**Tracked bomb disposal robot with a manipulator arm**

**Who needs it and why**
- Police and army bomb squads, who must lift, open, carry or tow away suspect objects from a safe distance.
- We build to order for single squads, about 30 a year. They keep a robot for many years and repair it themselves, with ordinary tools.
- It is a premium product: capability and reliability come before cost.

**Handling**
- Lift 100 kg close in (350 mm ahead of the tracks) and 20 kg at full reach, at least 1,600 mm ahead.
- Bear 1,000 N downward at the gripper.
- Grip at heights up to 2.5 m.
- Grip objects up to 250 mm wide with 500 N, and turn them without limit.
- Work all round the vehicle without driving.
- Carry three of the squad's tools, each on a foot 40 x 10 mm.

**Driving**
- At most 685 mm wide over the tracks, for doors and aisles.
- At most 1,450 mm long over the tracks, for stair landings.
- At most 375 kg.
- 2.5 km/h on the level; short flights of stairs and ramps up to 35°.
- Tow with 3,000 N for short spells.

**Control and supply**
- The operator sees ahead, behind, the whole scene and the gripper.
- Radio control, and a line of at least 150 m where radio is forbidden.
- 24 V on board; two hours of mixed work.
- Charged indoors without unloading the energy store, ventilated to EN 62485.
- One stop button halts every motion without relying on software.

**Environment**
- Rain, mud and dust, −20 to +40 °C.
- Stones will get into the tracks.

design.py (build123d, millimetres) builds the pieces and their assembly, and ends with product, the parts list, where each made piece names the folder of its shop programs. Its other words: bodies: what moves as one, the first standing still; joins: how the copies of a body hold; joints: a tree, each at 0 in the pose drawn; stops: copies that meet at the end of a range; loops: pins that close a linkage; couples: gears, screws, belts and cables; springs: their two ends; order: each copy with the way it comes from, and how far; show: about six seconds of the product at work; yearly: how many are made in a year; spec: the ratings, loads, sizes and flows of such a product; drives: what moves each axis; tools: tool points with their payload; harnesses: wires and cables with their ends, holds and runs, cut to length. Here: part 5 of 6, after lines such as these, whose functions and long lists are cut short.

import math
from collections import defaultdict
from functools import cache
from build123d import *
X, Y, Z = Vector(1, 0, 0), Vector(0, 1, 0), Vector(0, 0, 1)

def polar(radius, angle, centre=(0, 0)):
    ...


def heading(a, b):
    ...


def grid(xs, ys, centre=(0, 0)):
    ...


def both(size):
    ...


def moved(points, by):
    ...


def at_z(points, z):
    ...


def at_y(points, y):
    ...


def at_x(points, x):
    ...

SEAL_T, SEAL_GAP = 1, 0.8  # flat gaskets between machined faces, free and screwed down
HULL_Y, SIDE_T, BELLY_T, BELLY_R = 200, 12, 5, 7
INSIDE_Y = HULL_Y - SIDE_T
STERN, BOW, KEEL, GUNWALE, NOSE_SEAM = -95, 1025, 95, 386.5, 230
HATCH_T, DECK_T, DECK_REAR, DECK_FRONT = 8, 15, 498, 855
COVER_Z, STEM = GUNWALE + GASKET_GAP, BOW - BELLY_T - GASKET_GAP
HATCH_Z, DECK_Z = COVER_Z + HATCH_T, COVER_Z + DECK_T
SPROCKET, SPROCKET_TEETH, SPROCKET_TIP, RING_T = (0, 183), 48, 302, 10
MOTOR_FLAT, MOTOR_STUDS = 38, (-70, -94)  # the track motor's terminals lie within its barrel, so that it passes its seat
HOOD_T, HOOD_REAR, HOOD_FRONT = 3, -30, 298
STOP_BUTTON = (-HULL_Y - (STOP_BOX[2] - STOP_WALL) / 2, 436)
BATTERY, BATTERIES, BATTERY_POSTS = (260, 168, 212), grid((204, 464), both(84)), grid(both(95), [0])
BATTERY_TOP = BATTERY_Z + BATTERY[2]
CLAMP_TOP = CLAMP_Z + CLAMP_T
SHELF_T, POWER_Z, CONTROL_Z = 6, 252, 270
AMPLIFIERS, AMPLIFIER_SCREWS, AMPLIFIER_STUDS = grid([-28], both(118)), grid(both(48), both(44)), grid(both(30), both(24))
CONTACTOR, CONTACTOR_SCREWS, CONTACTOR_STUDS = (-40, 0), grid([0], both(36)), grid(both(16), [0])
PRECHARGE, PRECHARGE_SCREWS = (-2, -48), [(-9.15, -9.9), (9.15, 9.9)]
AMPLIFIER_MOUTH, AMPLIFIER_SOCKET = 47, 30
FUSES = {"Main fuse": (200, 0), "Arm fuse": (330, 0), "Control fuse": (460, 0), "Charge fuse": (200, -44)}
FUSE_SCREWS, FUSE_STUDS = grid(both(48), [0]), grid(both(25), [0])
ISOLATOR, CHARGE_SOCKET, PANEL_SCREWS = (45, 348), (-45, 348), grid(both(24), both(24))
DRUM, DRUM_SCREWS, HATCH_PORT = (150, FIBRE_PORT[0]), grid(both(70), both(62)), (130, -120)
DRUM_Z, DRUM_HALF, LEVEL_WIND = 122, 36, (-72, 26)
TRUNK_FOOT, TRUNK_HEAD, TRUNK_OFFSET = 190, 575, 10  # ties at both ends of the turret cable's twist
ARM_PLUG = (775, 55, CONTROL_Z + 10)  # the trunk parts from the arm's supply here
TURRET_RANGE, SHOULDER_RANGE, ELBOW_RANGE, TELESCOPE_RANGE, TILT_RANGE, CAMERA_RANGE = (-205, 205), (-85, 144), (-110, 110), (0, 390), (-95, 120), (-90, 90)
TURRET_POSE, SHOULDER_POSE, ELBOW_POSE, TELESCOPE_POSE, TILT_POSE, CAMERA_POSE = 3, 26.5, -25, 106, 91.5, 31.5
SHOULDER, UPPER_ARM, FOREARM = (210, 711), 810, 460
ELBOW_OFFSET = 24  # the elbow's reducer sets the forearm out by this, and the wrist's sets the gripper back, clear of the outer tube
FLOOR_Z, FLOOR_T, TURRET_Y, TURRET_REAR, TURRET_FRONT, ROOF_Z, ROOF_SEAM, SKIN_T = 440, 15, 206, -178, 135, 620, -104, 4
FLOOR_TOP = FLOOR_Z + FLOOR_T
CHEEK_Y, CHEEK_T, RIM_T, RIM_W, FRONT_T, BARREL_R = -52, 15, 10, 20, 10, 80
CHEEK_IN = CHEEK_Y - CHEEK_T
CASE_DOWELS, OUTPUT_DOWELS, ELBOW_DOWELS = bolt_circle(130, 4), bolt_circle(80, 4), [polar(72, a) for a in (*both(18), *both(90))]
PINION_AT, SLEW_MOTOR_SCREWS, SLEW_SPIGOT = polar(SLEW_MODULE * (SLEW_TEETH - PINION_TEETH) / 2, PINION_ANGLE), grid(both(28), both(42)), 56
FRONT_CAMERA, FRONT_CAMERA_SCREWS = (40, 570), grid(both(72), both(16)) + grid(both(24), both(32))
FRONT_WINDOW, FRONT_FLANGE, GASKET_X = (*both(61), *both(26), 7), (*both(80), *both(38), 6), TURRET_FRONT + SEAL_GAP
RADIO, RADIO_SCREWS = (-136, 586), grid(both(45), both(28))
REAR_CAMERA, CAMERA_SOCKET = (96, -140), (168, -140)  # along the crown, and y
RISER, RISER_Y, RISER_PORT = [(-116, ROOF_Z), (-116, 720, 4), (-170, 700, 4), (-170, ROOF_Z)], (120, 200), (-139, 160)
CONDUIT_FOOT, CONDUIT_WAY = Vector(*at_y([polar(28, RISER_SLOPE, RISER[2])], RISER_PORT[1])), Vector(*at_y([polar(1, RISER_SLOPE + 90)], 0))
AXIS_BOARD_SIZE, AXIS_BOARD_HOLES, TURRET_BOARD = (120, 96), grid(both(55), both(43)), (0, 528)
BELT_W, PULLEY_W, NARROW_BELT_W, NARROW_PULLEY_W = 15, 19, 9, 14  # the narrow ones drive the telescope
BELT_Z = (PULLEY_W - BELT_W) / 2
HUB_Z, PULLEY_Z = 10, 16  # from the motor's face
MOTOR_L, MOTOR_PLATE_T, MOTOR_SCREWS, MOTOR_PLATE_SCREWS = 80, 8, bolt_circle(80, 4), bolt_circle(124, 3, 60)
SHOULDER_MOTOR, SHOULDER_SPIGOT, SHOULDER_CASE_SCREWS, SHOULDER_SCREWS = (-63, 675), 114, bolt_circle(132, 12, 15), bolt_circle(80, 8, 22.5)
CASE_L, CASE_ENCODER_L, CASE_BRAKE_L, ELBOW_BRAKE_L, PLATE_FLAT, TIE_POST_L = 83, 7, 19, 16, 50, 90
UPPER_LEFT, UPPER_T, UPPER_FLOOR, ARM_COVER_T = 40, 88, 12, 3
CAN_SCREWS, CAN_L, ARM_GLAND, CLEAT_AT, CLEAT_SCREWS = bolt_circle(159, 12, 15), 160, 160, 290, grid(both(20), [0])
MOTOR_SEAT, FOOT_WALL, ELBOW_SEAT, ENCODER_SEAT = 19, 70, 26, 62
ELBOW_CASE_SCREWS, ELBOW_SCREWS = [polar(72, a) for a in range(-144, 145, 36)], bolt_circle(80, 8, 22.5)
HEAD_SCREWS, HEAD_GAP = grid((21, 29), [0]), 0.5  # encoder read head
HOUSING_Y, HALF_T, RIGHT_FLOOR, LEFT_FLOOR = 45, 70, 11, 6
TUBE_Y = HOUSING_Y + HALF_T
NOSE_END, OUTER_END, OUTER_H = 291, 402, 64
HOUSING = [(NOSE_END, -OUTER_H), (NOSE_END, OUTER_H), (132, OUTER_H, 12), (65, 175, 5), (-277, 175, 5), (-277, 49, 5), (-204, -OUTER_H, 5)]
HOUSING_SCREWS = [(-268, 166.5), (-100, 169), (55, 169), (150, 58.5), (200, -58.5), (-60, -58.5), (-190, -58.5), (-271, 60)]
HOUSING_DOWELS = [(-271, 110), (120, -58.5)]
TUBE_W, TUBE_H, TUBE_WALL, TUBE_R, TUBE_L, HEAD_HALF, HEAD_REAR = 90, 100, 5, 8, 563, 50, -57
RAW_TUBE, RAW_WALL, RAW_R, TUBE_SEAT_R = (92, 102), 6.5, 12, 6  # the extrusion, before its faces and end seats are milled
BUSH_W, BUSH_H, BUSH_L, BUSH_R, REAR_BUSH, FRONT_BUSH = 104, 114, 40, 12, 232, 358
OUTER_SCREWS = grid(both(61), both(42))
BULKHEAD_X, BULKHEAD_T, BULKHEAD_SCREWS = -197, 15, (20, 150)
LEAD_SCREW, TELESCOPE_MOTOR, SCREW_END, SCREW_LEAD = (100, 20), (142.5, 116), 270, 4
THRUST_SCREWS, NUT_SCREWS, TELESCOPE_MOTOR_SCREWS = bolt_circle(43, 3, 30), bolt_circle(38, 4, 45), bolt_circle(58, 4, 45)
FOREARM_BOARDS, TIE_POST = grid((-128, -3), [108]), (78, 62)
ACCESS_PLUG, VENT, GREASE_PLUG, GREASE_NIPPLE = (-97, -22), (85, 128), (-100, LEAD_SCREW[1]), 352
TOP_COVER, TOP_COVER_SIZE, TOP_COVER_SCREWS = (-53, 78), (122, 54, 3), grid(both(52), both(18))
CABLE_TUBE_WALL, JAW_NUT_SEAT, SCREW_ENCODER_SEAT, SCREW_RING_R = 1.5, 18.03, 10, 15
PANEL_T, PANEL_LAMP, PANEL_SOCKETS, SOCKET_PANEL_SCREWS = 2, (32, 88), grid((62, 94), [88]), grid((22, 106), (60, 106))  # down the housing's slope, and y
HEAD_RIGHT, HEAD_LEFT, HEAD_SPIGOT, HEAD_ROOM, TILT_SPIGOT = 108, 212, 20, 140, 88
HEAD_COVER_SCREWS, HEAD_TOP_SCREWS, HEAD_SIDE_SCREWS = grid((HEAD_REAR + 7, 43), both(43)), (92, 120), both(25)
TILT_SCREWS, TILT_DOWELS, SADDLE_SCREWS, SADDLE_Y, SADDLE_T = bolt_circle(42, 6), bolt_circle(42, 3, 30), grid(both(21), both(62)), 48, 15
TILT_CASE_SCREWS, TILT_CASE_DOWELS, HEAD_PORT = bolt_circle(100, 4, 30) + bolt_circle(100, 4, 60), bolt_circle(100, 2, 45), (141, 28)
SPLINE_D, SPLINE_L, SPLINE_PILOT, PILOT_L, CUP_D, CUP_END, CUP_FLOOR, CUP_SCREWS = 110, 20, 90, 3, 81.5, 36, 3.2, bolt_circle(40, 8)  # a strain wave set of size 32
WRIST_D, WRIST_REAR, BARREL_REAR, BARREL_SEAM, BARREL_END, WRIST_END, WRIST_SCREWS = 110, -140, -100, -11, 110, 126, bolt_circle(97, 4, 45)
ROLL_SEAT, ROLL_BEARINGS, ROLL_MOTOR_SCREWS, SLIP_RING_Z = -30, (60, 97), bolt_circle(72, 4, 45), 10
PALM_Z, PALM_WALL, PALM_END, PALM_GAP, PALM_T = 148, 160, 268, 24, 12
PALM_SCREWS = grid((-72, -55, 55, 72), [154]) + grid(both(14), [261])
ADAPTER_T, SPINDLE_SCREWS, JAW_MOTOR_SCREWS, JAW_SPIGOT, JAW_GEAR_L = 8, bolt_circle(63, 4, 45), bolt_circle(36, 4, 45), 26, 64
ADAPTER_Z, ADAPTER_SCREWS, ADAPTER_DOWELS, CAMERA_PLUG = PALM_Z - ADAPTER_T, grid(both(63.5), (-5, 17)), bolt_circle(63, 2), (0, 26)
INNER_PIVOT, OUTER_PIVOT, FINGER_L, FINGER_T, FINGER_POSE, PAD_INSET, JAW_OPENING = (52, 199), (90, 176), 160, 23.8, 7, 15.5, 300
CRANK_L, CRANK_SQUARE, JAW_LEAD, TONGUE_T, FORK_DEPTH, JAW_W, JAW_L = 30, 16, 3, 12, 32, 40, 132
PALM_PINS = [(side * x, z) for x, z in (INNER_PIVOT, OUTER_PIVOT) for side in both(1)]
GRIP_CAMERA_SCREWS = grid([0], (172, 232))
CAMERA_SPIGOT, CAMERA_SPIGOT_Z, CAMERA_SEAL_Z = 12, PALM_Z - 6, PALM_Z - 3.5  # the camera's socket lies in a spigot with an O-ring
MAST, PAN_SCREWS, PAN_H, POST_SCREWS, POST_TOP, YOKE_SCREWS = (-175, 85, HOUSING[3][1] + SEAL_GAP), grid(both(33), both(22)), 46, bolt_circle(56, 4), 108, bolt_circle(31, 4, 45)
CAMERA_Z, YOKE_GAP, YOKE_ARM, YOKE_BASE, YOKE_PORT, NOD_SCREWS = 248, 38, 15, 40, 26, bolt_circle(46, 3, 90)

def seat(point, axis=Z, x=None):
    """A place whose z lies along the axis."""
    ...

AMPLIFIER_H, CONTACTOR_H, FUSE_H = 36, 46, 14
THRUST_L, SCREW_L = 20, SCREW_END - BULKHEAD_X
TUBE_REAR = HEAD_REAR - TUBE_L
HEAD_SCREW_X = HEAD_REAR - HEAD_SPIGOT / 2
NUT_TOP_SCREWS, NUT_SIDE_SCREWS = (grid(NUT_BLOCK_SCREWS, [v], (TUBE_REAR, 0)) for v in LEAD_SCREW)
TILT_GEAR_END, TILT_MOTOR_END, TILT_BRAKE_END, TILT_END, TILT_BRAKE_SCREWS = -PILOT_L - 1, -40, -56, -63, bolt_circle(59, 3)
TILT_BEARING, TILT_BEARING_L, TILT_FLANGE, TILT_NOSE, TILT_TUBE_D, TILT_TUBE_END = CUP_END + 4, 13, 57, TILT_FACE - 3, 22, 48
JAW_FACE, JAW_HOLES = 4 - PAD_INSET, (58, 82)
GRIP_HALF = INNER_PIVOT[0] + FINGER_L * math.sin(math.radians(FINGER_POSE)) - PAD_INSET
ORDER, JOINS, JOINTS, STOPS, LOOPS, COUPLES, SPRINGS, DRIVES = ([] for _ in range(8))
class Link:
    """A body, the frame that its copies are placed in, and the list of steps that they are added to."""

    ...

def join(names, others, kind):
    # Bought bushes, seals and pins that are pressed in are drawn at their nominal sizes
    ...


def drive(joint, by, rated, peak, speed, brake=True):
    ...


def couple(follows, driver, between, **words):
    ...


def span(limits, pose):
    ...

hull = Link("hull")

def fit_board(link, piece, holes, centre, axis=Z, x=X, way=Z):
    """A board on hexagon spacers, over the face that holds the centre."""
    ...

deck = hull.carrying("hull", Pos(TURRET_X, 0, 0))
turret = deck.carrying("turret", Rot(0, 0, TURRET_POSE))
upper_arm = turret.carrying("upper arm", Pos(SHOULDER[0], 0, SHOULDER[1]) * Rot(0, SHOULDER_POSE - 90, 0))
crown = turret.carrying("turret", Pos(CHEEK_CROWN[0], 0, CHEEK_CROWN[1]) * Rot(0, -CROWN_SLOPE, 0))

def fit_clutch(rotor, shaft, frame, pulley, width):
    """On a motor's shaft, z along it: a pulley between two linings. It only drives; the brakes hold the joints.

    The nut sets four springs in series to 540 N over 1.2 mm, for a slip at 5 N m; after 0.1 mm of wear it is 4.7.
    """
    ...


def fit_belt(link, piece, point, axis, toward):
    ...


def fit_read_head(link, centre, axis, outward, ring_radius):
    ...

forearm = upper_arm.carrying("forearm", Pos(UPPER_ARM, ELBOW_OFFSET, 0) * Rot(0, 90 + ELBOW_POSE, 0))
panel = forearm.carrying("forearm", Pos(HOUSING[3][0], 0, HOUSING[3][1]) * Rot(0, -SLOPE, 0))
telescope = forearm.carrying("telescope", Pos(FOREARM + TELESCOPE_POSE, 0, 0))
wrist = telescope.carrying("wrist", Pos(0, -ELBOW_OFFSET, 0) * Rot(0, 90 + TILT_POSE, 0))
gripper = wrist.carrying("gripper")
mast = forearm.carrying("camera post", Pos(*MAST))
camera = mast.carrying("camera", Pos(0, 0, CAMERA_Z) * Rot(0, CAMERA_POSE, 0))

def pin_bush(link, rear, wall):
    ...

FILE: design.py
def fit_forearm():
    forearm.bedded_dowels("Flange dowel", 8, at_y(OUTPUT_DOWELS, HOUSING_Y), Y, ["Right housing-1"])
    housing = forearm.put("Right housing", (0, TUBE_Y, 0), -Y, way=Y)
    forearm.screws("Cap", 8, 25, at_y(ELBOW_SCREWS, HOUSING_Y + RIGHT_FLOOR), Y, Y * 60)
    panel.put("Socket panel", (0, 0, 0))
    panel.screws("Button", 4, 8, at_z(SOCKET_PANEL_SCREWS, PANEL_T), Z)
    panel.put("Tool socket", at_z(PANEL_SOCKETS, PANEL_T))
    panel.put("Panel lamp", (*PANEL_LAMP, PANEL_T))  # lit while the sockets are live
    forearm.put("Top cover", (*TOP_COVER, HOUSING[3][1]))
    forearm.screws("Flat", 4, 10, at_z(moved(TOP_COVER_SCREWS, TOP_COVER), HOUSING[3][1] + TOP_COVER_SIZE[2]), Z)
    forearm.screws("Button", 5, 12, at_y([GREASE_PLUG], HOUSING_Y), -Y)  # it plugs the hole through which the lead screw is greased
    forearm.put("Vent", (HOUSING[4][0], *VENT), -X)
    for piece, (x, z) in zip(("Mast axis board", "Wrist axis board"), FOREARM_BOARDS):
        fit_board(forearm, piece, AXIS_BOARD_HOLES, (x, HOUSING_Y + RIGHT_FLOOR, z), Y, -X)
    forearm.put("Tie post", at_y([TIE_POST], HOUSING_Y + RIGHT_FLOOR), Y, travel=80)
    wire_arm()

    bench = forearm.aside()
    screw, rotor, slide = bench.carrying("lead screw"), bench.carrying("telescope motor"), Link("telescope", telescope.frame, bench.steps)
    journal, face = (BULKHEAD_X, *LEAD_SCREW), (BULKHEAD_X, *TELESCOPE_MOTOR)
    tube = slide.put("Inner tube", (0, TUBE_Y, 0))
    fit_tube_mounts(slide, tube)
    slide.put("Nut block", (TUBE_REAR, *LEAD_SCREW), X, way=-X)
    slide.screws("Flat", 6, 14, at_z(NUT_TOP_SCREWS, TUBE_H / 2), Z)
    slide.screws("Flat", 6, 14, at_y(NUT_SIDE_SCREWS, TUBE_Y - TUBE_W / 2), -Y)
    lead = screw.place("Lead screw", journal, X) + slide.place("Lead nut", (TUBE_REAR, *LEAD_SCREW), X)
    screw_bench = screw.aside()
    screw_bench.step(lead, Z, 60)
    washer = screw_bench.put("Axle washer", (SCREW_END, *LEAD_SCREW), X)
    screw_bench.screws("Button", 8, 16, (SCREW_END + 2, *LEAD_SCREW), X, lock=lead[:1])
    bench.fit("lead screw", screw_bench, -X, 360)
    STOPS.append({"joint": "telescope", "at": TELESCOPE_RANGE[1] - TELESCOPE_POSE, "between": [lead[1], washer[0]]})
    slide.screws("Cap", 4, 16, at_x(moved(NUT_SCREWS, LEAD_SCREW), TUBE_REAR - 6), -X)
    bench.unit({"Thrust bearing": "forearm", "Thrust inner ring": screw.body}, journal, X, way=-X, travel=70)
    bench.put("Bulkhead", (BULKHEAD_X - BULKHEAD_T, 0, 0), X, way=-X)
    for y, z in THRUST_SCREWS:
        bench.screws("Cap", 5, 25, at_x(moved([(y, z)], LEAD_SCREW), BULKHEAD_X + THRUST_L - 6), X, Vector(0, y, z) * 4, 6)
    encoder = (BULKHEAD_X - BULKHEAD_T + SCREW_ENCODER_SEAT, *LEAD_SCREW)  # it reads the screw, beyond the clutch
    screw.put("Screw encoder ring", encoder, -X, glue=["Thrust inner ring-1"])
    fit_read_head(bench, encoder, -X, Z, SCREW_RING_R)
    screw.put("Screw key", journal, X, way=Y)
    wheel = screw.put("Screw pulley", (BULKHEAD_X - PULLEY_Z, *LEAD_SCREW), -X)
    screw.put("Screw nut", (BULKHEAD_X - PULLEY_Z - NARROW_PULLEY_W, *LEAD_SCREW), -X, glue=lead[:1])
    # The housing is sealed: the motor's 40 W of loss pass through the bulkhead into both halves
    motor = bench.unit({"Telescope motor": "forearm", "Telescope motor shaft": rotor.body}, face, -X, way=[X * 58, Z * 100])
    bench.screws("Cap", 5, 20, at_x(moved(TELESCOPE_MOTOR_SCREWS, TELESCOPE_MOTOR), BULKHEAD_X - BULKHEAD_T + 6), -X)
    pulley = fit_clutch(rotor.carrying(rotor.body, seat(face, -X)), motor[1], Location(), "Narrow clutch pulley", NARROW_PULLEY_W)
    belt = fit_belt(bench, "Telescope belt", (BULKHEAD_X - PULLEY_Z - BELT_Z, *TELESCOPE_MOTOR), -X, at_x([polar(1, heading(TELESCOPE_MOTOR, LEAD_SCREW))], 0)[0])
    bench.put("Guide bush", (REAR_BUSH, TUBE_Y, 0), X, travel=300)
    forearm.fit("telescope", bench, Y, 110)
    pin_bush(forearm, REAR_BUSH, housing)
    forearm.screws("Flat", 6, 20, at_y(grid([BULKHEAD_X - BULKHEAD_T / 2], BULKHEAD_SCREWS), HOUSING_Y), -Y)
    forearm.dowels("Housing dowel", 5, at_y(HOUSING_DOWELS, TUBE_Y), Y, housing)
    forearm.joint("telescope", "slide", telescope, (FRONT_BUSH, TUBE_Y, 0), X, range=span(TELESCOPE_RANGE, TELESCOPE_POSE))
    forearm.joint(screw.body, "hinge", screw, (BULKHEAD_X + THRUST_L / 2, *LEAD_SCREW), X)
    forearm.joint(rotor.body, "hinge", rotor, face, X)
    couple(screw.body, "telescope", lead, ratio=-360 / SCREW_LEAD, unit=True)
    couple(rotor.body, screw.body, [pulley, wheel[0]], belt=belt)
    drive("telescope", motor, 1800, 2200, 30, brake=False)  # the screw locks itself; fully out under 100 kg the bushes drag with 1450 N
    wire_forearm()
    wire_wrist()

    bench = forearm.aside()
    outer = bench.put("Outer tube", (NOSE_END, TUBE_Y, 0), X)
    bench.put("Guide bush", (FRONT_BUSH, TUBE_Y, 0), X)
    pin_bush(bench, FRONT_BUSH, outer)
    bench.put("Grease nipple", (GREASE_NIPPLE, TUBE_Y, OUTER_H))
    bench.put("Wiper", (FRONT_BUSH + BUSH_L, TUBE_Y, 0), X, glue=outer)
    forearm.fit("outer tube", bench, X, 240)
    forearm.screws("Cap", 8, 80, at_x(moved(OUTER_SCREWS[:2], (TUBE_Y, 0)), NOSE_END + 62), X, X * 60)


def fit_roll_spindle(barrel):
    """Bearings, slip ring and jaw drive go on the spindle, and are wired, on the bench."""
    bench = gripper.aside()
    still = bench.carrying("wrist")
    spindle = bench.put("Roll spindle", (0, 0, 0))
    seal_bench = still.aside()
    ring = seal_bench.put("Wrist ring", (0, 0, BARREL_END))
    seal_bench.put("Roll seal", (0, 0, WRIST_END - 8), press=ring)
    bench.fit("wrist ring", seal_bench, -Z, 150)
    still.bearing("Roll bearing", bench, (0, 0, ROLL_BEARINGS[1]), Z, -Z, 130)
    bench.put("Inner spacer", (0, 0, ROLL_BEARINGS[0] + 13), way=-Z, travel=120)
    still.put("Outer spacer", (0, 0, ROLL_BEARINGS[0] + 13), way=-Z, travel=120)
    still.bearing("Roll bearing", bench, (0, 0, ROLL_BEARINGS[0]), Z, -Z, 100)
    bench.put("Circlip", (0, 0, ROLL_BEARINGS[0]), -Z, travel=80)
    slip_ring = bench.unit({"Slip ring stator": "wrist", "Slip ring rotor": "gripper"}, (0, 0, SLIP_RING_Z), way=-Z)
    join(slip_ring[1:], spindle, "glue")  # retaining compound
    bench.dowels("Long dowel", 6, at_z(ADAPTER_DOWELS, ADAPTER_Z + ADAPTER_T / 2), Z, spindle)
    drive_bench = bench.aside()
    drive_bench.unit({"Jaw motor": "gripper", "Jaw screw": "jaw screw"}, (0, 0, ADAPTER_Z))
    drive_bench.put("Gripper adapter", (0, 0, ADAPTER_Z), travel=110)
    drive_bench.screws("Flat", 4, 16, at_z(JAW_MOTOR_SCREWS, PALM_Z), Z)
    bench.fit("jaw drive", drive_bench, Z, 150)  # with flange sealant between the adapter and both spindle and gear
    bench.screws("Flat", 6, 16, at_z(SPINDLE_SCREWS, PALM_Z), Z)
    wire_gripper(slip_ring[0])
    barrel.fit("roll spindle", bench, Z, 140)


def fit_tilt_drive(bench, head):
    """Motor, wave generator and circular spline go into the head; the case brings bearing, hub and cup. Both faces of the spline get flange sealant."""
    def at(z):
        return 0, HEAD_RIGHT - z, 0

    motor = bench.unit({"Tilt motor": bench.body, "Tilt brake": bench.body, "Tilt encoder": bench.body, "Tilt motor shaft": "tilt input"}, at(0), -Y, travel=100)
    join(motor[:1], head, "glue")  # retaining compound
    bench.screws("Cap", 3, 20, at_y(TILT_BRAKE_SCREWS, HEAD_RIGHT - TILT_BRAKE_END), Y, Y * 60)
    wave = bench.carrying("tilt input").put("Tilt input", at(0), -Y, glue=motor[-1:])
    bench.put("Tilt reducer", at(0), -Y)
    output = Link("wrist", wrist.frame * seat((0, HEAD_RIGHT + ELBOW_OFFSET, 0), -Y), [])
    hub = output.put("Tilt hub", (0, 0, 0))
    output.carrying(bench.body).bearing("Tilt bearing", output, (0, 0, TILT_BEARING), Z, Z, 40)
    join(["Tilt bearing inner ring-1"], hub, "glue")
    output.put("Circlip", (0, 0, TILT_BEARING + TILT_BEARING_L))
    cup = output.put("Tilt output", (0, 0, 0), way=-Z)
    output.screws("Cap", 8, 16, at_z(CUP_SCREWS, CUP_END - CUP_FLOOR), -Z, lock=hub)
    output.put("Tilt cable tube", (0, 0, 0), way=-Z, glue=hub)
    case = bench.aside()
    shell = case.put("Tilt case", at(0), -Y)
    case.fit("tilt output", output, Y)
    case.put("Tilt spacer", at(0), -Y, way=Y)
    case.put("Tilt seal", at(TILT_NOSE - 8), -Y, press=shell)
    bench.fit("tilt case", case, -Y, 120)
    bench.screws("Cap", 5, 70, at_y(TILT_CASE_SCREWS, HEAD_RIGHT - TILT_FLANGE), -Y)
    telescope.joint("wrist tilt", "hinge", wrist, at(TILT_BEARING + TILT_BEARING_L / 2), Y, range=span(TILT_RANGE, TILT_POSE))
    telescope.joint("tilt input", "hinge", telescope.carrying("tilt input"), at(TILT_MOTOR_END / 2), Y)
    couple("tilt input", "wrist tilt", wave + cup, ratio=-160, unit=True)
    drive("wrist tilt", [motor[0], motor[-1]], 200, 260, 15)  # the motor gives 1.8 N m at 400 rpm
    return hub


def fit_wrist():
    """Head and barrel are built and wired on the bench, and plugged to the telescope as one."""
    bench = telescope.aside()
    tilting = Link("wrist", wrist.frame, bench.steps)
    head = bench.put("Wrist head", (0, 0, 0))
    bench.bedded_dowels("Housing dowel", 5, at_y(TILT_CASE_DOWELS, HEAD_RIGHT), -Y, head)
    hub = fit_tilt_drive(bench, head)
    tilting.dowels("Housing dowel", 5, at_y(TILT_DOWELS, SADDLE_Y + SADDLE_T), -Y, hub)
    saddle = tilting.put("Wrist saddle", (0, SADDLE_Y + SADDLE_T, 0), -Y)
    tilting.put("Wrist cable grip", (0, SADDLE_Y + 8, 0), -Y, press=saddle)
    tilting.screws("Cap", 6, 16, at_y(TILT_SCREWS, SADDLE_Y + 7), -Y)

    barrel = wrist.aside()
    shell = barrel.put("Wrist barrel", (0, 0, 0))
    roll = barrel.unit({"Roll motor": "wrist", "Roll motor shaft": "gripper"}, (0, 0, ROLL_SEAT), way=-Z, travel=110)
    barrel.screws("Cap", 4, 12, at_z(ROLL_MOTOR_SCREWS, ROLL_SEAT - 5), -Z, Z * -80)
    barrel.carrying("gripper").put("Slip coupling", (0, 0, ROLL_SEAT + 10), travel=150, glue=roll[1:])
    fit_roll_spindle(barrel)  # the slip ring's leads are drawn ahead of it, out of the barrel's side
    barrel.screws("Cap", 5, 20, at_z(WRIST_SCREWS, WRIST_END - 6), Z)
    barrel.put("Set screw", (WRIST_D / 2, 0, SLIP_RING_Z + 12), X, glue=shell)  # with thread locker
    tilting.fit("wrist barrel", barrel, -Y)
    tilting.screws("Cap", 6, 16, at_y(SADDLE_SCREWS, SADDLE_Y + SADDLE_T - 8), Y)
    bench.put("Wrist cable grip", (HEAD_REAR - HEAD_SPIGOT, *HEAD_PORT), X, way=-X, press=head)
    wire_head("@wrist barrel")

    telescope.fit("wrist", bench, X, 60)
    telescope.screws("Flat", 6, 16, at_z(grid([HEAD_SCREW_X], HEAD_TOP_SCREWS), TUBE_H / 2), Z)
    telescope.screws("Flat", 6, 16, at_y(grid([HEAD_SCREW_X], HEAD_SIDE_SCREWS), TUBE_Y - TUBE_W / 2), -Y)
    telescope.put("Access plug", at_y([ACCESS_PLUG], TUBE_Y - TUBE_W / 2 + TUBE_WALL), -Y, glue=["Inner tube-1"])  # once the leads are seen to lie clear of the screw
    wrist.joint("wrist roll", "hinge", gripper, (0, 0, ROLL_BEARINGS[1]), Z)
    drive("wrist roll", roll, 45, 60, 45)


def yoke_place(half_opening):
    """Where the yoke stands along the gripper when each pad is that far from the middle."""
    swing = math.degrees(math.asin((half_opening + PAD_INSET - INNER_PIVOT[0]) / FINGER_L))
    return INNER_PIVOT[1] + CRANK_L * math.sin(math.radians(swing - CRANK_SQUARE))


def fit_gripper():
    """The jaw screw draws a yoke, whose slots swing the cranks of the two inner links."""
    back, yoke, yoke_z = PALM_GAP / 2 + PALM_T, gripper.carrying("jaw yoke"), yoke_place(GRIP_HALF)
    bench = gripper.aside()
    body = bench.put("Gripper body", (0, back, 0), -Y)
    nut_bench = yoke.aside()
    nut = nut_bench.put("Jaw nut", (0, 0, yoke_z), glue=nut_bench.put("Jaw yoke", (0, 0, yoke_z), -Y))
    bench.fit("jaw yoke", nut_bench, -Y)
    gripper.fit("gripper body", bench, Z, 100)  # the screw is run into the nut as it goes on
    gripper.screws("Cap", 6, 20, at_z(ADAPTER_SCREWS, ADAPTER_Z), -Z)  # 1000 N across the jaws puts 4.8 kN on one; the dowels take the roll's torque
    motor = ["Jaw motor-1", "Jaw screw-1"]
    gripper.put("Palm pin", at_y(PALM_PINS, back - 3), -Y, press=body)
    for side, name in zip(both(1), ("front", "rear")):
        half = gripper.carrying("gripper", Rot(0, 0, 90 - 90 * side))
        along = at_y([polar(1, 90 - FINGER_POSE)], 0)[0]
        tips = [polar(FINGER_L, 90 - FINGER_POSE, pivot) for pivot in (INNER_PIVOT, OUTER_PIVOT)]
        inner, outer, jaw = (half.carrying(f"{name} {part}") for part in ("inner link", "outer link", "jaw"))
        links = [link.put(piece, at_y([pivot], 0), -Y, along, way=-Y * side) for link, piece, pivot in ((inner, "Inner link", INNER_PIVOT), (outer, "Outer link", OUTER_PIVOT))]
        finger = jaw.put("Jaw", at_y(tips[:1], 0), -Y, way=Z)
        jaw.put("Jaw pad", (tips[0][0] + JAW_FACE, 0, tips[0][1]), -X, Z, travel=20, glue=finger)
        for link, copy, tip in zip((inner, outer), links, tips):
            link.put("Jaw pin", at_y([tip], 12), -Y, press=copy)
        half.joint(inner.body, "hinge", inner, at_y([INNER_PIVOT], 0)[0], Y)
        half.joint(outer.body, "hinge", outer, at_y([OUTER_PIVOT], 0)[0], Y)
        inner.joint(jaw.body, "hinge", jaw, at_y(tips, 0)[0], Y)
        LOOPS.append({"between": [jaw.body, outer.body], "at": half.point(at_y(tips, 0)[1]), "axis": half.way(Y)})
        head = at_y([polar(CRANK_L, 180 + CRANK_SQUARE - FINGER_POSE, INNER_PIVOT)], 0)[0]
        LOOPS.append({"between": [yoke.body, inner.body], "type": "slot", "along": half.way(X), "at": half.point(head), "axis": half.way(Y)})
    gripper.put("Gripper cover", (0, -PALM_GAP / 2, 0), -Y)
    gripper.screws("Cap", 5, 16, at_y(PALM_SCREWS, 5 - back), -Y)
    bench = gripper.aside()
    bench.put("Gripper camera", (0, back, 0), Y, -X)
    bench.put("Camera seal", (*CAMERA_PLUG, CAMERA_SEAL_Z), way=-Z, travel=10)
    gripper.fit("gripper camera", bench, [Z * 7, Y * 60])
    gripper.screws("Cap", 5, 40, at_y(GRIP_CAMERA_SCREWS, back + 30), Y)
    gripper.joint("jaws", "slide", yoke, (0, 0, yoke_z), Z, range=[round(yoke_place(half) - yoke_z, 2) for half in (0.05, JAW_OPENING / 2)])
    gripper.joint("jaw screw", "hinge", gripper.carrying("jaw screw"), (0, 0, PALM_Z), Z)
    couple("jaw screw", "jaws", [motor[1], nut[0]], ratio=-360 / JAW_LEAD, unit=True)
    drive("jaws", motor, 7800, 8300, 2, brake=False)  # 600 N at each pad, held by the self-locking screw; it opens with a quarter of the current


def fit_mast():
    foot = mast.carrying("forearm")
    foot.put("Pan gasket", (0, 0, -SEAL_GAP))
    pan = foot.unit({"Pan actuator": "forearm", "Pan output": mast.body}, (0, 0, 0))
    foot.screws("Cap", 5, 16, at_z(PAN_SCREWS, 6), Z)
    mast.put("Camera post", (0, 0, PAN_H))
    mast.screws("Cap", 5, 12, at_z(POST_SCREWS, PAN_H + 6), Z)
    yoke = mast.put("Camera yoke", (0, 0, POST_TOP))
    mast.screws("Cap", 4, 25, at_z(YOKE_SCREWS, POST_TOP + 15), Z, Z * 40)
    mast.put("Threaded insert", at_y([(x, CAMERA_Z - z) for x, z in NOD_SCREWS], YOKE_GAP + YOKE_ARM), Y, press=yoke)  # melted in, and drawn without its knurl
    camera.put("Overview camera", (0, 0, 0), travel=120)
    nod = mast.place("Nod actuator", (0, YOKE_GAP + YOKE_ARM, CAMERA_Z), Y) + camera.place("Nod shaft", (0, YOKE_GAP + YOKE_ARM, 0), Y)
    mast.step(nod, Y, 40)
    mast.screws("Cap", 4, 25, at_y([(x, CAMERA_Z - z) for x, z in NOD_SCREWS], YOKE_GAP + YOKE_ARM + 12), Y)
    camera.put("Shoulder screw", (0, 0.8 - YOKE_GAP, 0), -Y)
    foot.joint("camera pan", "hinge", mast, (0, 0, 30), Z)
    mast.joint("camera tilt", "hinge", camera, (0, 0, CAMERA_Z), Y, range=span(CAMERA_RANGE, CAMERA_POSE))
    drive("camera pan", pan, 4, 6, 60, brake=False)
    drive("camera tilt", nod, 3, 5, 60, brake=False)


def close_forearm():
    wrist.put("Cap gasket", (0, 0, BARREL_REAR), -Z)
    wrist.put("Wrist cap", (0, 0, BARREL_REAR - SEAL_GAP), -Z)
    wrist.screws("Cap", 5, 40, at_z(WRIST_SCREWS, WRIST_REAR + 10), -Z)
    telescope.put("Head gasket", (0, HEAD_LEFT, 0), Y)
    telescope.put("Head cover", (0, HEAD_LEFT + SEAL_GAP, 0), Y)
    telescope.screws("Button", 5, 12, at_y(HEAD_COVER_SCREWS, HEAD_LEFT + SEAL_GAP + SKIN_T), Y)
    forearm.put("Housing gasket", (0, TUBE_Y + SEAL_T, 0), -Y, way=Y, travel=90)
    forearm.put("Left housing", (0, TUBE_Y + HALF_T, 0), -Y, way=Y, travel=90)  # with flange sealant on its joint with the outer tube
    forearm.screws("Flat", 6, 16, at_y(grid([BULKHEAD_X - BULKHEAD_T / 2], BULKHEAD_SCREWS), TUBE_Y + HALF_T), Y)
    forearm.screws("Cap", 5, 60, at_y(HOUSING_SCREWS, TUBE_Y + HALF_T - 20), Y)
    forearm.screws("Cap", 8, 80, at_x(moved(OUTER_SCREWS[2:], (TUBE_Y, 0)), NOSE_END + 62), X, X * 60)


def take_load():
    load = gripper.carrying("load")
    load.put("Xray set", (0, 0, 0), -Y, way=Z, travel=140)
    gripper.joint("load", "slide", load, (0, 0, 430), Z, range=[0, 140], loose=True)


# ================================================================ wiring
# Rails
#   PACK     four 12 V blocks, two strings: 24 V, 140 Ah; 125 A fuse and isolator; 16 mm2. The charging lead, 6 mm2, starts at a 30 A fuse
#   +24V     behind the contactor: both track amplifiers (48 A each, 80 A peak), and through a 60 A fuse the arm (4 x AWG12)
#   ONWARD   +24V from one axis board to the next, fused 25 A on the board (3 x AWG16)
#   FEED     +24V for one bridge, fused on the board to suit its motor's wires
#   LIFT     +24V for one brake, fused 2 A on the board; so are the 12 V feeds of cameras, radio and tools
#   AUX      24 V ahead of the contactor, fused 10 A and 5 A: each board makes 12 V 3 A, 5 V and 3.3 V of it
#   PERMIT   AUX, fused 2 A, through the stop button and the contactor's auxiliary contact: gate drivers, the brakes' return switch, the amplifiers' enable
#   ARMED    the same line between stop button and auxiliary contact: it also holds the relay of the fibre drum's winder
# Drivers and inputs
#   Track amplifiers  track motors, brakes, tachometers            harnesses "... track motor", "... track brake", "Track control"
#   Main board        contactor, precharge, stop button, fibre drum  "Track control", "Precharge", "Hood"
#   Axis board        turret, shoulder, elbow; drive cameras; radio  "Slew", "Shoulder", "Arm", "... camera", "Radio"
#   Mast axis board   telescope, camera pan and tilt; overview camera  "Telescope", "Mast", "Camera head"
#   Wrist axis board  wrist tilt and roll, jaws; gripper camera; tool sockets  "Wrist", "Head", "Jaws", "Gripper", "Tools"
# Each axis has one plug for its motor (18 A) and brake, and one for its encoder. The stop button breaks both the contactor's coil and PERMIT:
# the bridges turn off and the spring brakes close, even while the motors hold +24V up. Cameras and link stay on.
# Disruptors with their firing unit, and the intercom, are bought options on the tool sockets, and are left off
# Along the arm, CAN, video and encoder lines are screened, twisted cables; their screens join GND behind the plugs

HARNESSES, TIES = [], {}
SIGNAL, RING_T_STACK, SCREENED_D = "AWG26 PTFE", 1.6, {2: 2.4, 4: 2.8, 6: 3.2}
TURRET_AMPS, WRIST_AMPS, MAST_AMPS, ONWARD_AMPS = (9, 17, 12), (5, 2.5, 2.5), (9.5, 0.5, 0.4), 21  # slew, shoulder, elbow; tilt, roll, jaws; telescope, pan, nod; all beyond the elbow
TURRET_FUSES, WRIST_FUSES, MAST_FUSES = (15, 20, 20), (6.3, 4, 4), (15, 2, 2)  # their wires bear 18, 24, 24; 6.7, 5, 5; 18, 2.5, 2.5


def plug(board, ref, **words):
    return {"board": board, "ref": ref, "keyed": "coloured housings, and branches that reach one socket only", **words}


def end(link, on, by, at, out, row=None, **words):
    return {"on": on, "by": by, "at": link.point(at), "out": link.way(Vector(out).normalized()), **({"row": link.way(row)} if row else {}), **words}


def lead(link, on, at, out, row, pitch=1.2):
    return end(link, on, "lead", at, out, row, pitch=pitch)


def hold(link, at, along, **words):
    return {"at": link.point(at), "along": link.way(Vector(along).normalized()), **words}


def tie_mount(link, on, point, face, along, bundle, way=None):
    """Sticks a mount on a copy, and gives the hold of a bundle of that diameter on it."""
    mount = link.put("Tie mount", point, face, along, way=way, travel=25, glue=[on])
    return hold(link, Vector(point) + face * (5 + bundle / 2), along, tie=mount[0])


def harness(name, ends, runs, wires, holds=None, cover=None, after=None):
    """Wires and cables, laid after the step that was added last."""
    runs = [{"via": run, "cover": cover} if cover and isinstance(run, list) else run for run in runs]
    HARNESSES.append({"name": name, "after": after or ORDER[-1]["put"][0], "ends": ends, "holds": holds or {}, "runs": runs,
                      "wires": [w for w in wires if isinstance(w, list)], "cables": [w for w in wires if isinstance(w, dict)]})


def screened(wires):
    """The same wires as the twisted cores of one thin screened cable."""
    (start, _), (finish, _) = (place.split(".") for place in wires[0][1:3])
    rows = [[net, a.split(".")[1], b.split(".")[1], size.split()[-1], amps] for net, a, b, size, amps in wires]
    return [{"kind": f"{len(rows)}x0.08 screened robot cable", "d": SCREENED_D[len(rows)], "from": start, "to": finish, "cores": rows}]


def cores(start, finish, rows, size=SIGNAL, first=1):
    """Rows of net, pin, colour and amps; at the far end they take the pins in turn."""
    return [[net, f"{start}.{pin}", f"{finish}.{k}", f"{size} {colour}", amps] for k, (net, pin, colour, amps) in enumerate(rows, first)]


def motor_wires(n, start, finish, size, amps, first=1):
    rows = [(f"M{n}A", 1, "red"), (f"M{n}B", 3, "black")] + ([(f"M{n}A", 4, "red"), (f"M{n}B", 6, "black")] if amps > 7 else [])
    return cores(start, finish, [(*row, amps * 2 / len(rows)) for row in rows], size + " PTFE", first)


def brake_wires(n, start, finish, first=1):
    return cores(start, finish, [(f"LIFT{n}", 2, "orange", 0.6), (f"BRAKE{n}", 5, "grey", 0.6)], "AWG24 PTFE", first)


def encoder_wires(n, start, finish, first=1):
    """Three pairs: supply, clock and data."""
    pairs = [(f"CLOCK{n}_P", 3, "yellow"), (f"CLOCK{n}_N", 4, "green"), (f"DATA{n}_P", 5, "grey"), (f"DATA{n}_N", 6, "pink")]
    return cores(start, finish, [("+5V", 1, "brown", 0.08), ("GND", 2, "blue", 0.08), *[(*row, 0.02) for row in pairs]], first=first)


def camera_wires(n, start, finish, first=1):
    return cores(start, finish, [("CAM_12V", 1, "red", 0.5), ("GND", 2, "black", 0.5), (f"CAM{n}_P", 3, "white", 0.01), (f"CAM{n}_N", 4, "violet", 0.01)], first=first)


def link_wires(start, finish, video, pins=(4, 10, 5, 11, 6, 12)):
    """AUX, PERMIT, CAN and video from those pins to an axis board's J1."""
    rows = [("AUX", "AWG20 PTFE orange", 3), ("PERMIT", "AWG24 PTFE pink", 0.1), ("CANH", "yellow", 0.05), ("CANL", "green", 0.05), (f"{video}_P>VIDEO_P", "white", 0.01), (f"{video}_N>VIDEO_N", "violet", 0.01)]
    wires = [[net, f"{start}.{a}", f"{finish}.{b}", *rest] for (net, *rest), a, b in zip(rows, pins, (4, 10, 5, 11, 6, 12))]
    return wires[:2] + screened(wires[2:4]) + screened(wires[4:])


def bus_wires(start, finish):
    power = (("ONWARD>+24V", (1, 2, 3), "red", ONWARD_AMPS), ("GND", (7, 8, 9), "black", ONWARD_AMPS + 3))
    return [[net, f"{start}.{pin}", f"{finish}.{pin}", "AWG16 PTFE " + colour, amps / 3] for net, pins, colour, amps in power for pin in pins] + link_wires(start, finish, "NEXT")


def feed_wires(start, plus, minus):
    """The arm's supply from a Mega-Fit plug, four wires a pole; {} stands for the same pin at the far end."""
    amps = (sum(TURRET_AMPS) + ONWARD_AMPS) / 4
    return [[net, f"{start}.{pin}", to.format(pin), "AWG12 PTFE " + colour, amps] for net, first, to, colour in (("+24V", 1, plus, "red"), ("GND", 5, minus, "black")) for pin in range(first, first + 4)]


def onward(start, wires):
    """The same wires beyond a slip ring or a plug pair, whose pins they take in turn."""
    return [[net, f"{start}.{k}", *rest] for k, (net, _, *rest) in enumerate(wires, 1)]

def wire_hull():
    stacked = defaultdict(int)

    def ring(stud, angle):
        """A ring terminal on top of those that the stud already has; its wire leaves at that angle from +x."""
        on, at, axis = stud
        stacked[at] += 1
        return end(hull, on, "ring M6", Vector(at) + axis * RING_T_STACK * (stacked[at] - 1), (*polar(1, angle), 0), axis)

    def posts(on, pattern, centre, z):
        return [(on, at, Z) for at in at_z(moved(pattern, centre), z + 4)]

    def strap(name, net, a, b, *via, amps=96, **holds):
        harness(name, {"a": a, "b": b}, [["a", *via, "b"]], [[net, "a.1", "b.1", "16 mm2 silicone " + ("black" if net == "GND" else "red"), amps]], holds)

    def on_side(side, x, z, bundle):
        return tie_mount(hull, "Hull side-1" if side < 0 else "Hull side-2", (x, side * INSIDE_Y, z), Y * -side, X, bundle, [Y * -side * 10, Z * 90])

    def on_bar(x, y, bundle):
        return tie_mount(hull, "Battery clamp-1", (x, y, CLAMP_TOP), Z, X, bundle, [Z * 80])

    plus, minus = zip(*[posts(f"Battery-{k}", BATTERY_POSTS, centre, BATTERY_TOP) for k, centre in enumerate(BATTERIES, 1)])
    main, arm, control, charge = (posts(f"{name}-1", FUSE_STUDS, centre, CLAMP_TOP + FUSE_H) for name, centre in FUSES.items())
    right, left = (posts(f"Track amplifier-{k}", AMPLIFIER_STUDS, centre, POWER_Z + AMPLIFIER_H) for k, centre in enumerate(AMPLIFIERS, 1))
    switched, live = posts("Contactor-1", CONTACTOR_STUDS, CONTACTOR, POWER_Z + CONTACTOR_H)
    isolated, fused = (("Isolator-1", (STERN + 18, ISOLATOR[0] + y, ISOLATOR[1]), X) for y in both(13))
    strap("Right string", "MID1", ring(minus[0], 0), ring(plus[2], 180), 48, amps=48)
    strap("Left string", "MID2", ring(minus[1], 0), ring(plus[3], 180), 48, amps=48)
    strap("Plus bridge", "PACK", ring(plus[0], 90), ring(plus[1], 270), 155, amps=48)
    strap("Minus bridge", "GND", ring(minus[2], 90), ring(minus[3], 270), 155, amps=48)
    strap("Main fuse feed", "PACK", ring(plus[1], -45), ring(main[0], 130), 91)
    strap("Isolator feed", "FUSED", ring(main[1], 110), ring(fused, 90), 375, [170, 90, 355], [-30, 105, 355])
    strap("Contactor feed", "LIVE", ring(isolated, 270), ring(live, 280), 145, [-62, -15, 345], [-35, -50, 328])
    strap("Right plus", "+24V", ring(switched, 270), ring(right[1], 90), 76, amps=48)
    strap("Left plus", "+24V", ring(switched, 90), ring(left[1], 270), 130, [-60, 90, 315], amps=72)  # the tracks stand while the arm works hard
    strap("Right minus", "GND", ring(minus[2], 215), ring(right[0], -25), 195, "front", 310, "rear", 185, [10, -160, 312], amps=48, front=on_side(-1, 400, 370, 7.6), rear=on_side(-1, 100, 370, 7.6))
    strap("Left minus", "GND", ring(minus[3], 145), ring(left[0], 20), 195, "front", 310, "rear", 200, [20, 125, 318], amps=48, front=on_side(1, 400, 370, 7.6), rear=on_side(1, 100, 370, 7.6))
    strap("Arm fuse feed", "+24V", ring(left[1], 35), ring(arm[0], 110), 115, "side", 360, [130, 160, 335], [270, 110, 345], amps=59, side=on_side(1, 45, 335, 7.6))
    strap("Control fuse feed", "LIVE", ring(live, -10), ring(control[0], 235), 125, [50, -30, 335], "bar", 375, [150, -22, 332], [250, -22, 332], [370, -50, 335], amps=5, bar=on_bar(88, -17, 7.6))
    strap("Charge fuse feed", "FUSED", ring(main[1], 15), ring(charge[1], 345), 96, [268, -22, 349], amps=25)
    harness("Charging", {"socket": lead(hull, "Charge socket-1", (STERN + 10, *CHARGE_SOCKET), X, Y, 6), "plus": ring(charge[0], 185), "minus": ring(right[0], 40)},
            [["socket", 262, [0, -50, 358], [110, -50, 352], "plus"], ["socket", 155, [-45, -65, 352], [-25, -100, 325], "minus"]],
            [["CHARGE", "socket.2", "plus.1", "6 mm2 silicone red", 25], ["GND", "socket.1", "minus.1", "6 mm2 silicone black", 25]])

    for k, (side, out, studs) in enumerate((("Right", -1, right), ("Left", 1, left)), 1):
        y = AMPLIFIERS[k - 1][1]
        for pole, stud, at, colour in zip("AB", studs[2:], sorted(out * (HULL_Y + z) for z in MOTOR_STUDS), ("red", "black")):
            terminal = end(hull, f"Track motor-{k}", "ring M6", (MOTOR_FLAT + 4, at, SPROCKET[1]), Z, X)
            harness(f"{side} track motor {pole}", {"motor": terminal, "amplifier": ring(stud, 10 if pole == "A" else -10)},
                    [["motor", 135, [54, at, 262], "amplifier"]], [[f"TRACK{k}{pole}", "motor.1", "amplifier.1", "10 mm2 silicone " + colour, 48]])
        socket = end(hull, f"Track amplifier-{k}", "Micro-Fit 2x2", (AMPLIFIERS[0][0] + AMPLIFIER_MOUTH, y - AMPLIFIER_SOCKET, POWER_Z + 20), X, Y)
        harness(f"{side} track brake", {"brake": lead(hull, f"Track brake-{k}", (polar(50, 45)[0], out * 45, polar(50, 45, SPROCKET)[1]), X + Z, Y, 1.6), "plug": socket},
                [["brake", 170, [60, out * 50, 250], "plug"]],
                cores("brake", "plug", [(f"{net}{k}", pin, colour, 0.8) for pin, (net, colour) in enumerate((("LIFT_P", "orange"), ("LIFT_N", "grey"), ("TACHO_P", "white"), ("TACHO_N", "brown")), 1)], "AWG22 PTFE"))

    board = "Main board-1"
    ends = {"plug": end(hull, "Control shelf-1", "Mega-Fit 2x4", ARM_PLUG, Y, X, mates="Trunk.supply"), "plus": ring(arm[1], 50), "minus": ring(minus[3], -10)}
    holds = {"shelf": tie_mount(hull, "Control shelf-1", (ARM_PLUG[0], ARM_PLUG[1] + 60, CONTROL_Z), Z, Y, 10, [Z * 130]), "side": on_side(1, 670, 335, 10)}
    harness("Arm supply", ends, [["plug", 48, "shelf", 155, "side"], ["side", 390, [560, 150, 345], [430, 110, 348], "plus"], ["side", 155, "minus"]], feed_wires("plug", "plus.1", "minus.1"), holds, "sleeve")
    harness("Control supply", {"board": plug(board, "J1"), "plus": ring(control[1], 25), "minus": ring(minus[2], 20)},
            [["board", 160, "fork"], ["fork", 140, "bar", 95, [535, 20, 335], "plus"], ["fork", 205, "minus"]],
            [["BATTERY", "board.1", "plus.1", "AWG16 PTFE red", 5], ["GND", "board.2", "minus.1", "AWG16 PTFE black", 5]], {"fork": hold(hull, (710, 50, 335), X), "bar": on_bar(580, 17, 3)}, "sleeve")

    front, rear = (end(hull, "Precharge resistor-1", "solder", (PRECHARGE[0] + 13.5 * way.X, PRECHARGE[1], POWER_Z + 7), way, Y) for way in (X, -X))
    harness("Precharge", {"resistor": rear, "rail": ring(right[1], 40)}, [["resistor", 85, "rail"]], [["+24V", "resistor.1", "rail.1", "AWG16 PTFE red", 0.8]])

    can = [("CANH", 1, "yellow", 0.05), ("CANL", 2, "green", 0.05), ("GND", 3, "blue", 0.05), ("PERMIT", 4, "pink", 0.05)]
    contactor = [("STOP_LOOP", 5, "red", 0.3), ("COIL", 6, "black", 0.3), ("ARMED", 7, "grey", 0.2), ("PERMIT", 8, "pink", 0.2)]
    right, left = (end(hull, f"Track amplifier-{k}", "Micro-Fit 1x4", (x + AMPLIFIER_MOUTH, y + AMPLIFIER_SOCKET, POWER_Z + 20), X, Y) for k, (x, y) in enumerate(AMPLIFIERS, 1))
    holds = {"front": on_side(1, 780, 366, 4), "middle": on_side(1, 450, 378, 4), "rear": on_side(1, 160, 378, 4),
             "shelf": tie_mount(hull, "Power shelf-1", (25, 20, POWER_Z), Z, Y, 4, [Z * 160])}
    ends = {"board": plug(board, "J3"), "right": right, "left": left, "resistor": front, "coil": lead(hull, "Contactor-1", (CONTACTOR[0] + 28, CONTACTOR[1], POWER_Z + 15), X, Y, 2)}
    runs = [["board", 255, [850, 100, 350], "front", 340, "middle", 300, "rear"], ["rear", 210, "left"], ["rear", 305, [45, 110, 335], [25, 55, 280], "shelf", 50, "coil"],
            ["shelf", 135, [45, -60, 285], "right"], ["shelf", 85, "resistor"]]
    wires = [("board", "left", can), ("left", "right", can), ("board", "coil", contactor), ("board", "resistor", [("PRECHARGE", 9, "white", 0.8)])]
    harness("Track control", ends, runs, [wire for rows in wires for wire in cores(*rows, "AWG24 PTFE")], holds, "twisted")
    TIES["hood"] = {"front": on_side(-1, 760, 355, 4), "middle": on_side(-1, 450, 378, 4), "rear": on_side(-1, 180, 378, 4)}


def wire_hood():
    link = [("+12V", 1, "red", 1.5), ("GND", 2, "black", 1.5), ("LINK_A", 3, "yellow", 0.05), ("LINK_B", 4, "green", 0.05), ("VIDEO_P", 5, "white", 0.01), ("VIDEO_N", 6, "violet", 0.01)]
    stop = [("+12V", 7, "red", 0.3), ("STOP_LOOP", 8, "orange", 0.3), ("STOP_FEED", 9, "brown", 1), ("ARMED", 10, "grey", 1)]
    holds = {**TIES["hood"], "grip": hold(hull, (*HATCH_PORT, COVER_Z + HATCH_T / 2), Z, by="Cable grip-1"), "hatch": tie_mount(hull, "Rear hatch-1", (185, HATCH_PORT[1], HATCH_Z), Z, X, 4)}
    ends = {"board": plug("Main board-1", "J4"), "drum": end(hull, "Fibre drum-1", "Micro-Fit 2x4", (DRUM[0] + 20, DRUM[1] - DRUM_HALF - 22, HATCH_Z + 20), -Y, X),
            "stop": end(hull, "Stop button-1", "solder", (HOOD_FRONT - 24, *STOP_BUTTON), -X, Z, pitch=4.5)}
    loop = ["hatch", 420, [225, -125, 425], [170, -140, 480], [120, -155, 460], [200, -160, 440], [256, -195, 436], "stop"]  # long enough to lift the hood off
    harness("Hood", ends, [["board", 150, "front", 320, "middle", 280, "rear", 115, [135, -150, 355], "grip", 90, [150, -120, 425], "hatch"], ["hatch", 135, [215, -85, 415], "drum"], loop],
            cores("board", "drum", link, "AWG24 PTFE") + cores("board", "stop", stop, "AWG24 PTFE") + cores("stop", "drum", [("ARMED", 4, "grey", 0.1)], "AWG24 PTFE", 7), holds, "twisted")


def wire_turret():
    board, p = "Axis board-1", turret.point

    def on_cheek(x, z, along, bundle):
        return tie_mount(turret, "Cheek plate-1", (x, CHEEK_IN, z), -Y, along, bundle, [Y * -160])

    ends = {"hull": plug("Main board-1", "J2"), "supply": end(hull, "Control shelf-1", "Mega-Fit 2x4", ARM_PLUG, -Y, X, mates="Arm supply.plug"), "turret": plug(board, "J1"), "power": plug(board, "J9")}
    holds = {"fork": hold(hull, (725, -35, 270), Z), "foot": hold(deck, (0, 0, TRUNK_FOOT), Z, tie="Tie post-1"), "head": hold(turret, (0, 0, TRUNK_HEAD), Z, tie="Tie post-2"), "window": hold(turret, (-112, -100, 560), Y)}
    runs = [["hull", 135, [745, -65, 335], "fork"], ["supply", 125, [765, -15, 300], "fork"], ["fork", 235, [705, -30, 190], [672, -15, 135], "foot", 415, "head", 195, p((-40, -12, 602)), p((-105, -55, 575)), "window"],
            ["window", 130, p((-90, -140, 535)), "turret"], ["window", 120, p((-85, -145, 555)), "power"]]
    harness("Trunk", ends, runs, feed_wires("supply", "power.{}", "power.{}") + link_wires("hull", "turret", "VIDEO", (1, 4, 2, 6, 3, 7)) + [["GND", "hull.5", "turret.9", "AWG20 PTFE blue", 3]], holds, "braid")
    ends = {"board": plug(board, "J3"), "sense": plug(board, "J10"), "motor": lead(turret, "Slew gearmotor-1", (PINION_AT[0] - 28, PINION_AT[1] - 33, FLOOR_TOP + 66), -Y, Z, 2)}
    runs = [["board", 65, "fork"], ["sense", 80, "fork"], {"via": ["fork", 225, p((-105, -150, 515)), p((-112, -90, 515)), "motor"], "cover": "braid"}]
    wires = motor_wires(1, "board", "motor", "AWG18", TURRET_AMPS[0]) + brake_wires(1, "board", "motor", 5) + screened(encoder_wires(1, "sense", "motor", 7))
    harness("Slew", ends, runs, wires, {"fork": hold(turret, (-45, -155, 562), -X - Y)})
    ends = {"board": plug(board, "J4"), "sense": plug(board, "J11"), "motor": lead(turret, "Joint motor-1", *at_y([polar(55, -20, SHOULDER_MOTOR)], CHEEK_IN - 35), (1, 0, -0.36), Y, 2.2),
            "encoder": lead(turret, "Shoulder encoder-1", *at_y([polar(55, 200, SHOULDER)], CHEEK_IN - 86.5), (-1, 0, -0.36), Y),
            "brake": lead(turret, "Shoulder brake-1", *at_y([polar(52.5, 200, SHOULDER)], CHEEK_IN - 98), (-1, 0, -0.36), Y)}
    runs = [["board", 135, p((20, -130, 600)), "motor"], ["board", 135, p((25, -120, 605)), "cheek"], ["sense", 135, p((20, -115, 595)), p((25, -90, 630)), "cheek", 155, p((110, -140, 670)), "encoder"], ["cheek", 170, p((108, -150, 670)), "brake"]]
    harness("Shoulder", ends, runs, motor_wires(2, "board", "motor", "AWG16", TURRET_AMPS[1]) + brake_wires(2, "board", "brake") + screened(encoder_wires(2, "sense", "encoder")), {"cheek": on_cheek(60, 640, X, 4)})
    harness("Front camera", {"board": plug(board, "J7"), "camera": lead(turret, "Front camera-1", (GASKET_X - 50, FRONT_CAMERA[0] - 40, FRONT_CAMERA[1]), -X, Y)},
            [["board", 275, p((40, -125, 490)), p((90, -85, 520)), p((85, -40, 535)), p((60, -15, 560)), "camera"]], camera_wires(2, "board", "camera"), cover="twisted")
    holds = {"cheek": on_cheek(85, 690, Z, 3)}
    harness("Rear camera", {"board": plug(board, "J6"), "socket": lead(crown, "Camera socket-1", (*CAMERA_SOCKET, -14), -Z, Y)},
            [["board", 335, p((-10, -150, 510)), p((80, -140, 590)), "cheek", 115, "socket"]], camera_wires(1, "board", "socket"), holds, "twisted")
    harness("Rear camera lead", {"socket": end(crown, "Camera socket-1", "mould", (CAMERA_SOCKET[0] - 30, CAMERA_SOCKET[1], 22), -X),
                                 "camera": lead(crown, "Rear camera-1", (REAR_CAMERA[0] - 5.5, REAR_CAMERA[1], 65.9), (*at_y([polar(1, 21)], 0)[0],), Y)},
            [{"via": ["socket", 75, crown.point((124, REAR_CAMERA[1], 45)), "camera"], "cover": "sleeve"}], camera_wires(1, "socket", "camera"))
    radio = [("PORT_12V", 1, "red", 1), ("GND", 2, "black", 1), ("CANH", 3, "yellow", 0.05), ("CANL", 4, "green", 0.05), ("PORT_P", 5, "white", 0.01), ("PORT_N", 6, "violet", 0.01)]
    harness("Radio", {"board": plug(board, "J8"), "radio": lead(turret, "Radio-1", (GASKET_X, *RADIO), -X, Y)}, [{"via": ["board", 185, p((75, -140, 520)), "radio"], "cover": "twisted"}], cores("board", "radio", radio, "AWG24 PTFE"))


def wire_arm():
    """From the turret through the conduit, the upper arm and the elbow's bore."""
    t, u, f, floor = turret.point, upper_arm.point, forearm.point, UPPER_LEFT - UPPER_FLOOR
    holds = {name: tie_mount(upper_arm, "Upper arm-1", (x, floor, 0), -Y, X, 8, [Y * -74, X * 30]) for name, x in (("middle", 390), ("top", 650))}
    holds |= {"fork": hold(turret, (92, -90, 575), Y), "cheek": tie_mount(turret, "Cheek plate-1", (20, CHEEK_Y, 595), Y, X, 10, [Y * 20, Z * 60]),
              "riser": hold(turret, CONDUIT_FOOT + CONDUIT_WAY * 16, CONDUIT_WAY, by="Conduit gland-1"), "gland": hold(upper_arm, (ARM_GLAND, UPPER_LEFT + 16, 0), Y, by="Conduit gland-2"),
              "post": hold(forearm, (TIE_POST[0] - 6.5, 66, TIE_POST[1] + 6.5), X + Z, tie="Tie post-3")}
    ends = {**{name: plug("Axis board-1", ref, fitted_in_place=True) for name, ref in (("axis", "J5"), ("sense", "J12"), ("turret", "J2"))}, "forearm": plug("Wrist axis board-1", "J1", fitted_in_place=True),
            "motor": end(upper_arm, "Joint motor-2", "Mini-Fit 2x2", (0, UPPER_LEFT - MOTOR_SEAT + MOTOR_PLATE_T + MOTOR_L - 4, 0), Y, X),
            "brake": end(upper_arm, "Elbow brake-1", "JST XH 2", (UPPER_ARM - 49, UPPER_LEFT - ELBOW_SEAT - ELBOW_BRAKE_L / 2, 0), -X, Z),
            "encoder": end(upper_arm, "Read head-1", "solder", at_y([polar(32, 45, (UPPER_ARM, 0))], UPPER_LEFT - ENCODER_SEAT - 6)[0], X * -2 - Y, Z, pitch=1.5)}
    runs = [["axis", 120, t((65, -135, 575)), "fork"], ["sense", 105, t((70, -125, 572)), "fork"], ["turret", 120, t((75, -135, 545)), "fork"],
            ["fork", 120, t((80, -42, 585)), "cheek", 415, t((-50, 30, 570)), t((-120, 140, 580)), t((*RISER_PORT, 640)), "riser"],
            {"via": ["riser", 745, t((-165, 160, 795)), t((-135, 175, 858)), t((-50, 195, 885)), t((80, 205, 890)), t((200, 200, 888)), t((280, 130, 865)), "gland"], "cover": "conduit 14"},
            ["gland", 345, u((ARM_GLAND - 20, 5, 0)), u((75, 12, 0)), u((61, 40, 0)), u((62, 95, 0)), u((30, 150, 0)), "motor"],
            ["gland", 265, u((ARM_GLAND + 25, -2, 0)), "middle", 270, "top", 392, u((730, -30, 0)), u((UPPER_ARM - 22, -39, 0)), u((UPPER_ARM, 0, 0)), f((0, 42, 0)), f((28, 62, 28)), "post", 105, f((80, 100, 105)), "forearm"],
            ["top", 210, u((730, -30, 12)), u((UPPER_ARM - 20, -34, 22)), "encoder"], ["top", 115, "brake"]]
    elbow = motor_wires(3, "axis", "motor", "AWG16", TURRET_AMPS[2]) + brake_wires(3, "axis", "brake") + screened(encoder_wires(3, "sense", "encoder"))
    harness("Arm", ends, runs, bus_wires("turret", "forearm") + elbow, holds, "braid")


def fit_tube_mounts(slide, tube):
    """One tie within a hand's reach of each end."""
    end_seat, wall = TUBE_Y + TUBE_W / 2 - TUBE_WALL, TUBE_Y + RAW_TUBE[0] / 2 - RAW_WALL
    TIES["tube"] = {"tail": tie_mount(slide, tube[0], (TUBE_REAR + 20, end_seat, -20), -Y, X, 9.5, [Y * -3, X * -50]),
                    "nose": tie_mount(slide, tube[0], (HEAD_REAR - 85, wall, -26), -Y, X, 9.5, [Y * -3, X * 120])}


def wire_forearm():
    f, front, rear = forearm.point, "Wrist axis board-1", "Mast axis board-1"
    harness("Forearm bus", {"front": plug(front, "J2"), "rear": plug(rear, "J1")}, [["front", 120, f((-50, 108, 88)), f((-65, 112, 70)), f((-82, 106, 88)), "rear"]], bus_wires("front", "rear"))
    ends = {"board": plug(rear, "J10", fitted_in_place=True), "encoder": lead(forearm, "Read head-2", (BULKHEAD_X - 8, LEAD_SCREW[0], LEAD_SCREW[1] + SCREW_RING_R + HEAD_GAP + 33), Z, Y)}
    harness("Telescope encoder", ends, [["board", 155, f((-165, 105, 115)), f((-180, 101, 80)), f((BULKHEAD_X, 100, 78)), "encoder"]],
            encoder_wires(1, "board", "encoder"), cover="twisted", after="Tie post-3")  # plugged before the telescope is lowered in
    harness("Telescope", {"board": plug(rear, "J3"), "motor": end(forearm, "Telescope motor-1", "solder", (BULKHEAD_X + 140, *TELESCOPE_MOTOR), X, Y, pitch=3)},
            [["board", 155, f((-110, 112, 152)), f((-45, 130, 150)), "motor"]], motor_wires(1, "board", "motor", "AWG18", MAST_AMPS[0]))
    tool = [("PORT_12V", 1, "red", 1), ("GND", 2, "black", 1), ("CANH", 3, "yellow", 0.05), ("CANL", 4, "green", 0.05)]
    upper, lower, lamp = (end(panel, on, "solder", (*point, PANEL_T - 16), -Z, Y, pitch=2) for on, point in zip(("Tool socket-1", "Tool socket-2", "Panel lamp-1"), [*PANEL_SOCKETS, PANEL_LAMP]))
    wires = cores("board", "upper", tool) + cores("board", "lower", tool) + cores("lower", "lamp", [(*row[:3], 0.02) for row in tool[:2]])
    harness("Tools", {"board": plug(front, "J8"), "upper": upper, "lower": lower, "lamp": lamp},
            [["board", 85, "fork", 74, f((62, 89, 96)), "upper"], ["fork", 75, f((78, 89, 76)), "lower"], ["fork", 90, f((50, 90, 112)), "lamp"]], wires, {"fork": hold(forearm, (30, 92, 78), X)})


def wrist_plugs(other, out):
    """Two plug pairs part the wrist from the forearm. They are mated 65 outside the inner tube's mouth, and then folded back into it."""
    return {name: end(telescope, "Inner tube-1", f"Micro-Fit 2x{columns}", (-165, 88, z), out, Y, mates=f"{other}.{name}", fitted_in_place=True)
            for name, columns, z in (("power", 5, -14), ("signals", 11, -30))}


def wire_wrist():
    """A rolling loop behind the inner tube takes up the telescope's stroke."""
    f, s, board = forearm.point, telescope.point, "Wrist axis board-1"
    holds = {**TIES["tube"], "fork": hold(forearm, (55, 125, 135), X - Z), "post": hold(forearm, (TIE_POST[0], 141, TIE_POST[1] + 10), X, tie="Tie post-3")}
    ends = {"tilt": plug(board, "J3"), "roll": plug(board, "J4"), "jaws": plug(board, "J5"), "camera": plug(board, "J6"), **wrist_plugs("Head", X),
            "tilt sense": plug(board, "J10"), "roll sense": plug(board, "J11"), "jaws sense": plug(board, "J12")}
    runs = [["tilt", 51, "fork"], ["roll", 80, "fork"], ["jaws", 110, "fork"], ["camera", 130, f((20, 125, 130)), "fork"], ["fork", 120, f((105, 135, 88)), "post"],
            {"via": ["post", 360, f((-90, 143, 70)), f((-135, 145, 25)), f((-90, 146, -20)), "tail", 462, "nose"], "cover": "braid"},
            ["tilt sense", 75, "fork"], ["roll sense", 100, "fork"], ["jaws sense", 130, "fork"], ["nose", 145, s((-92, 122, -14)), "power"], ["nose", 145, s((-92, 122, -28)), "signals"]]
    wires = motor_wires(1, "tilt", "power", "AWG20", WRIST_AMPS[0]) + brake_wires(1, "tilt", "power", 3) + motor_wires(2, "roll", "power", "AWG22", WRIST_AMPS[1], 5)
    wires += brake_wires(2, "roll", "power", 7) + motor_wires(3, "jaws", "power", "AWG22", WRIST_AMPS[2], 9) + screened(camera_wires(1, "camera", "signals", 19))
    for n, axis in enumerate(("tilt", "roll", "jaws"), 1):
        wires += screened(encoder_wires(n, axis + " sense", "signals", 6 * n - 5))
    harness("Wrist", ends, runs, wires, holds)
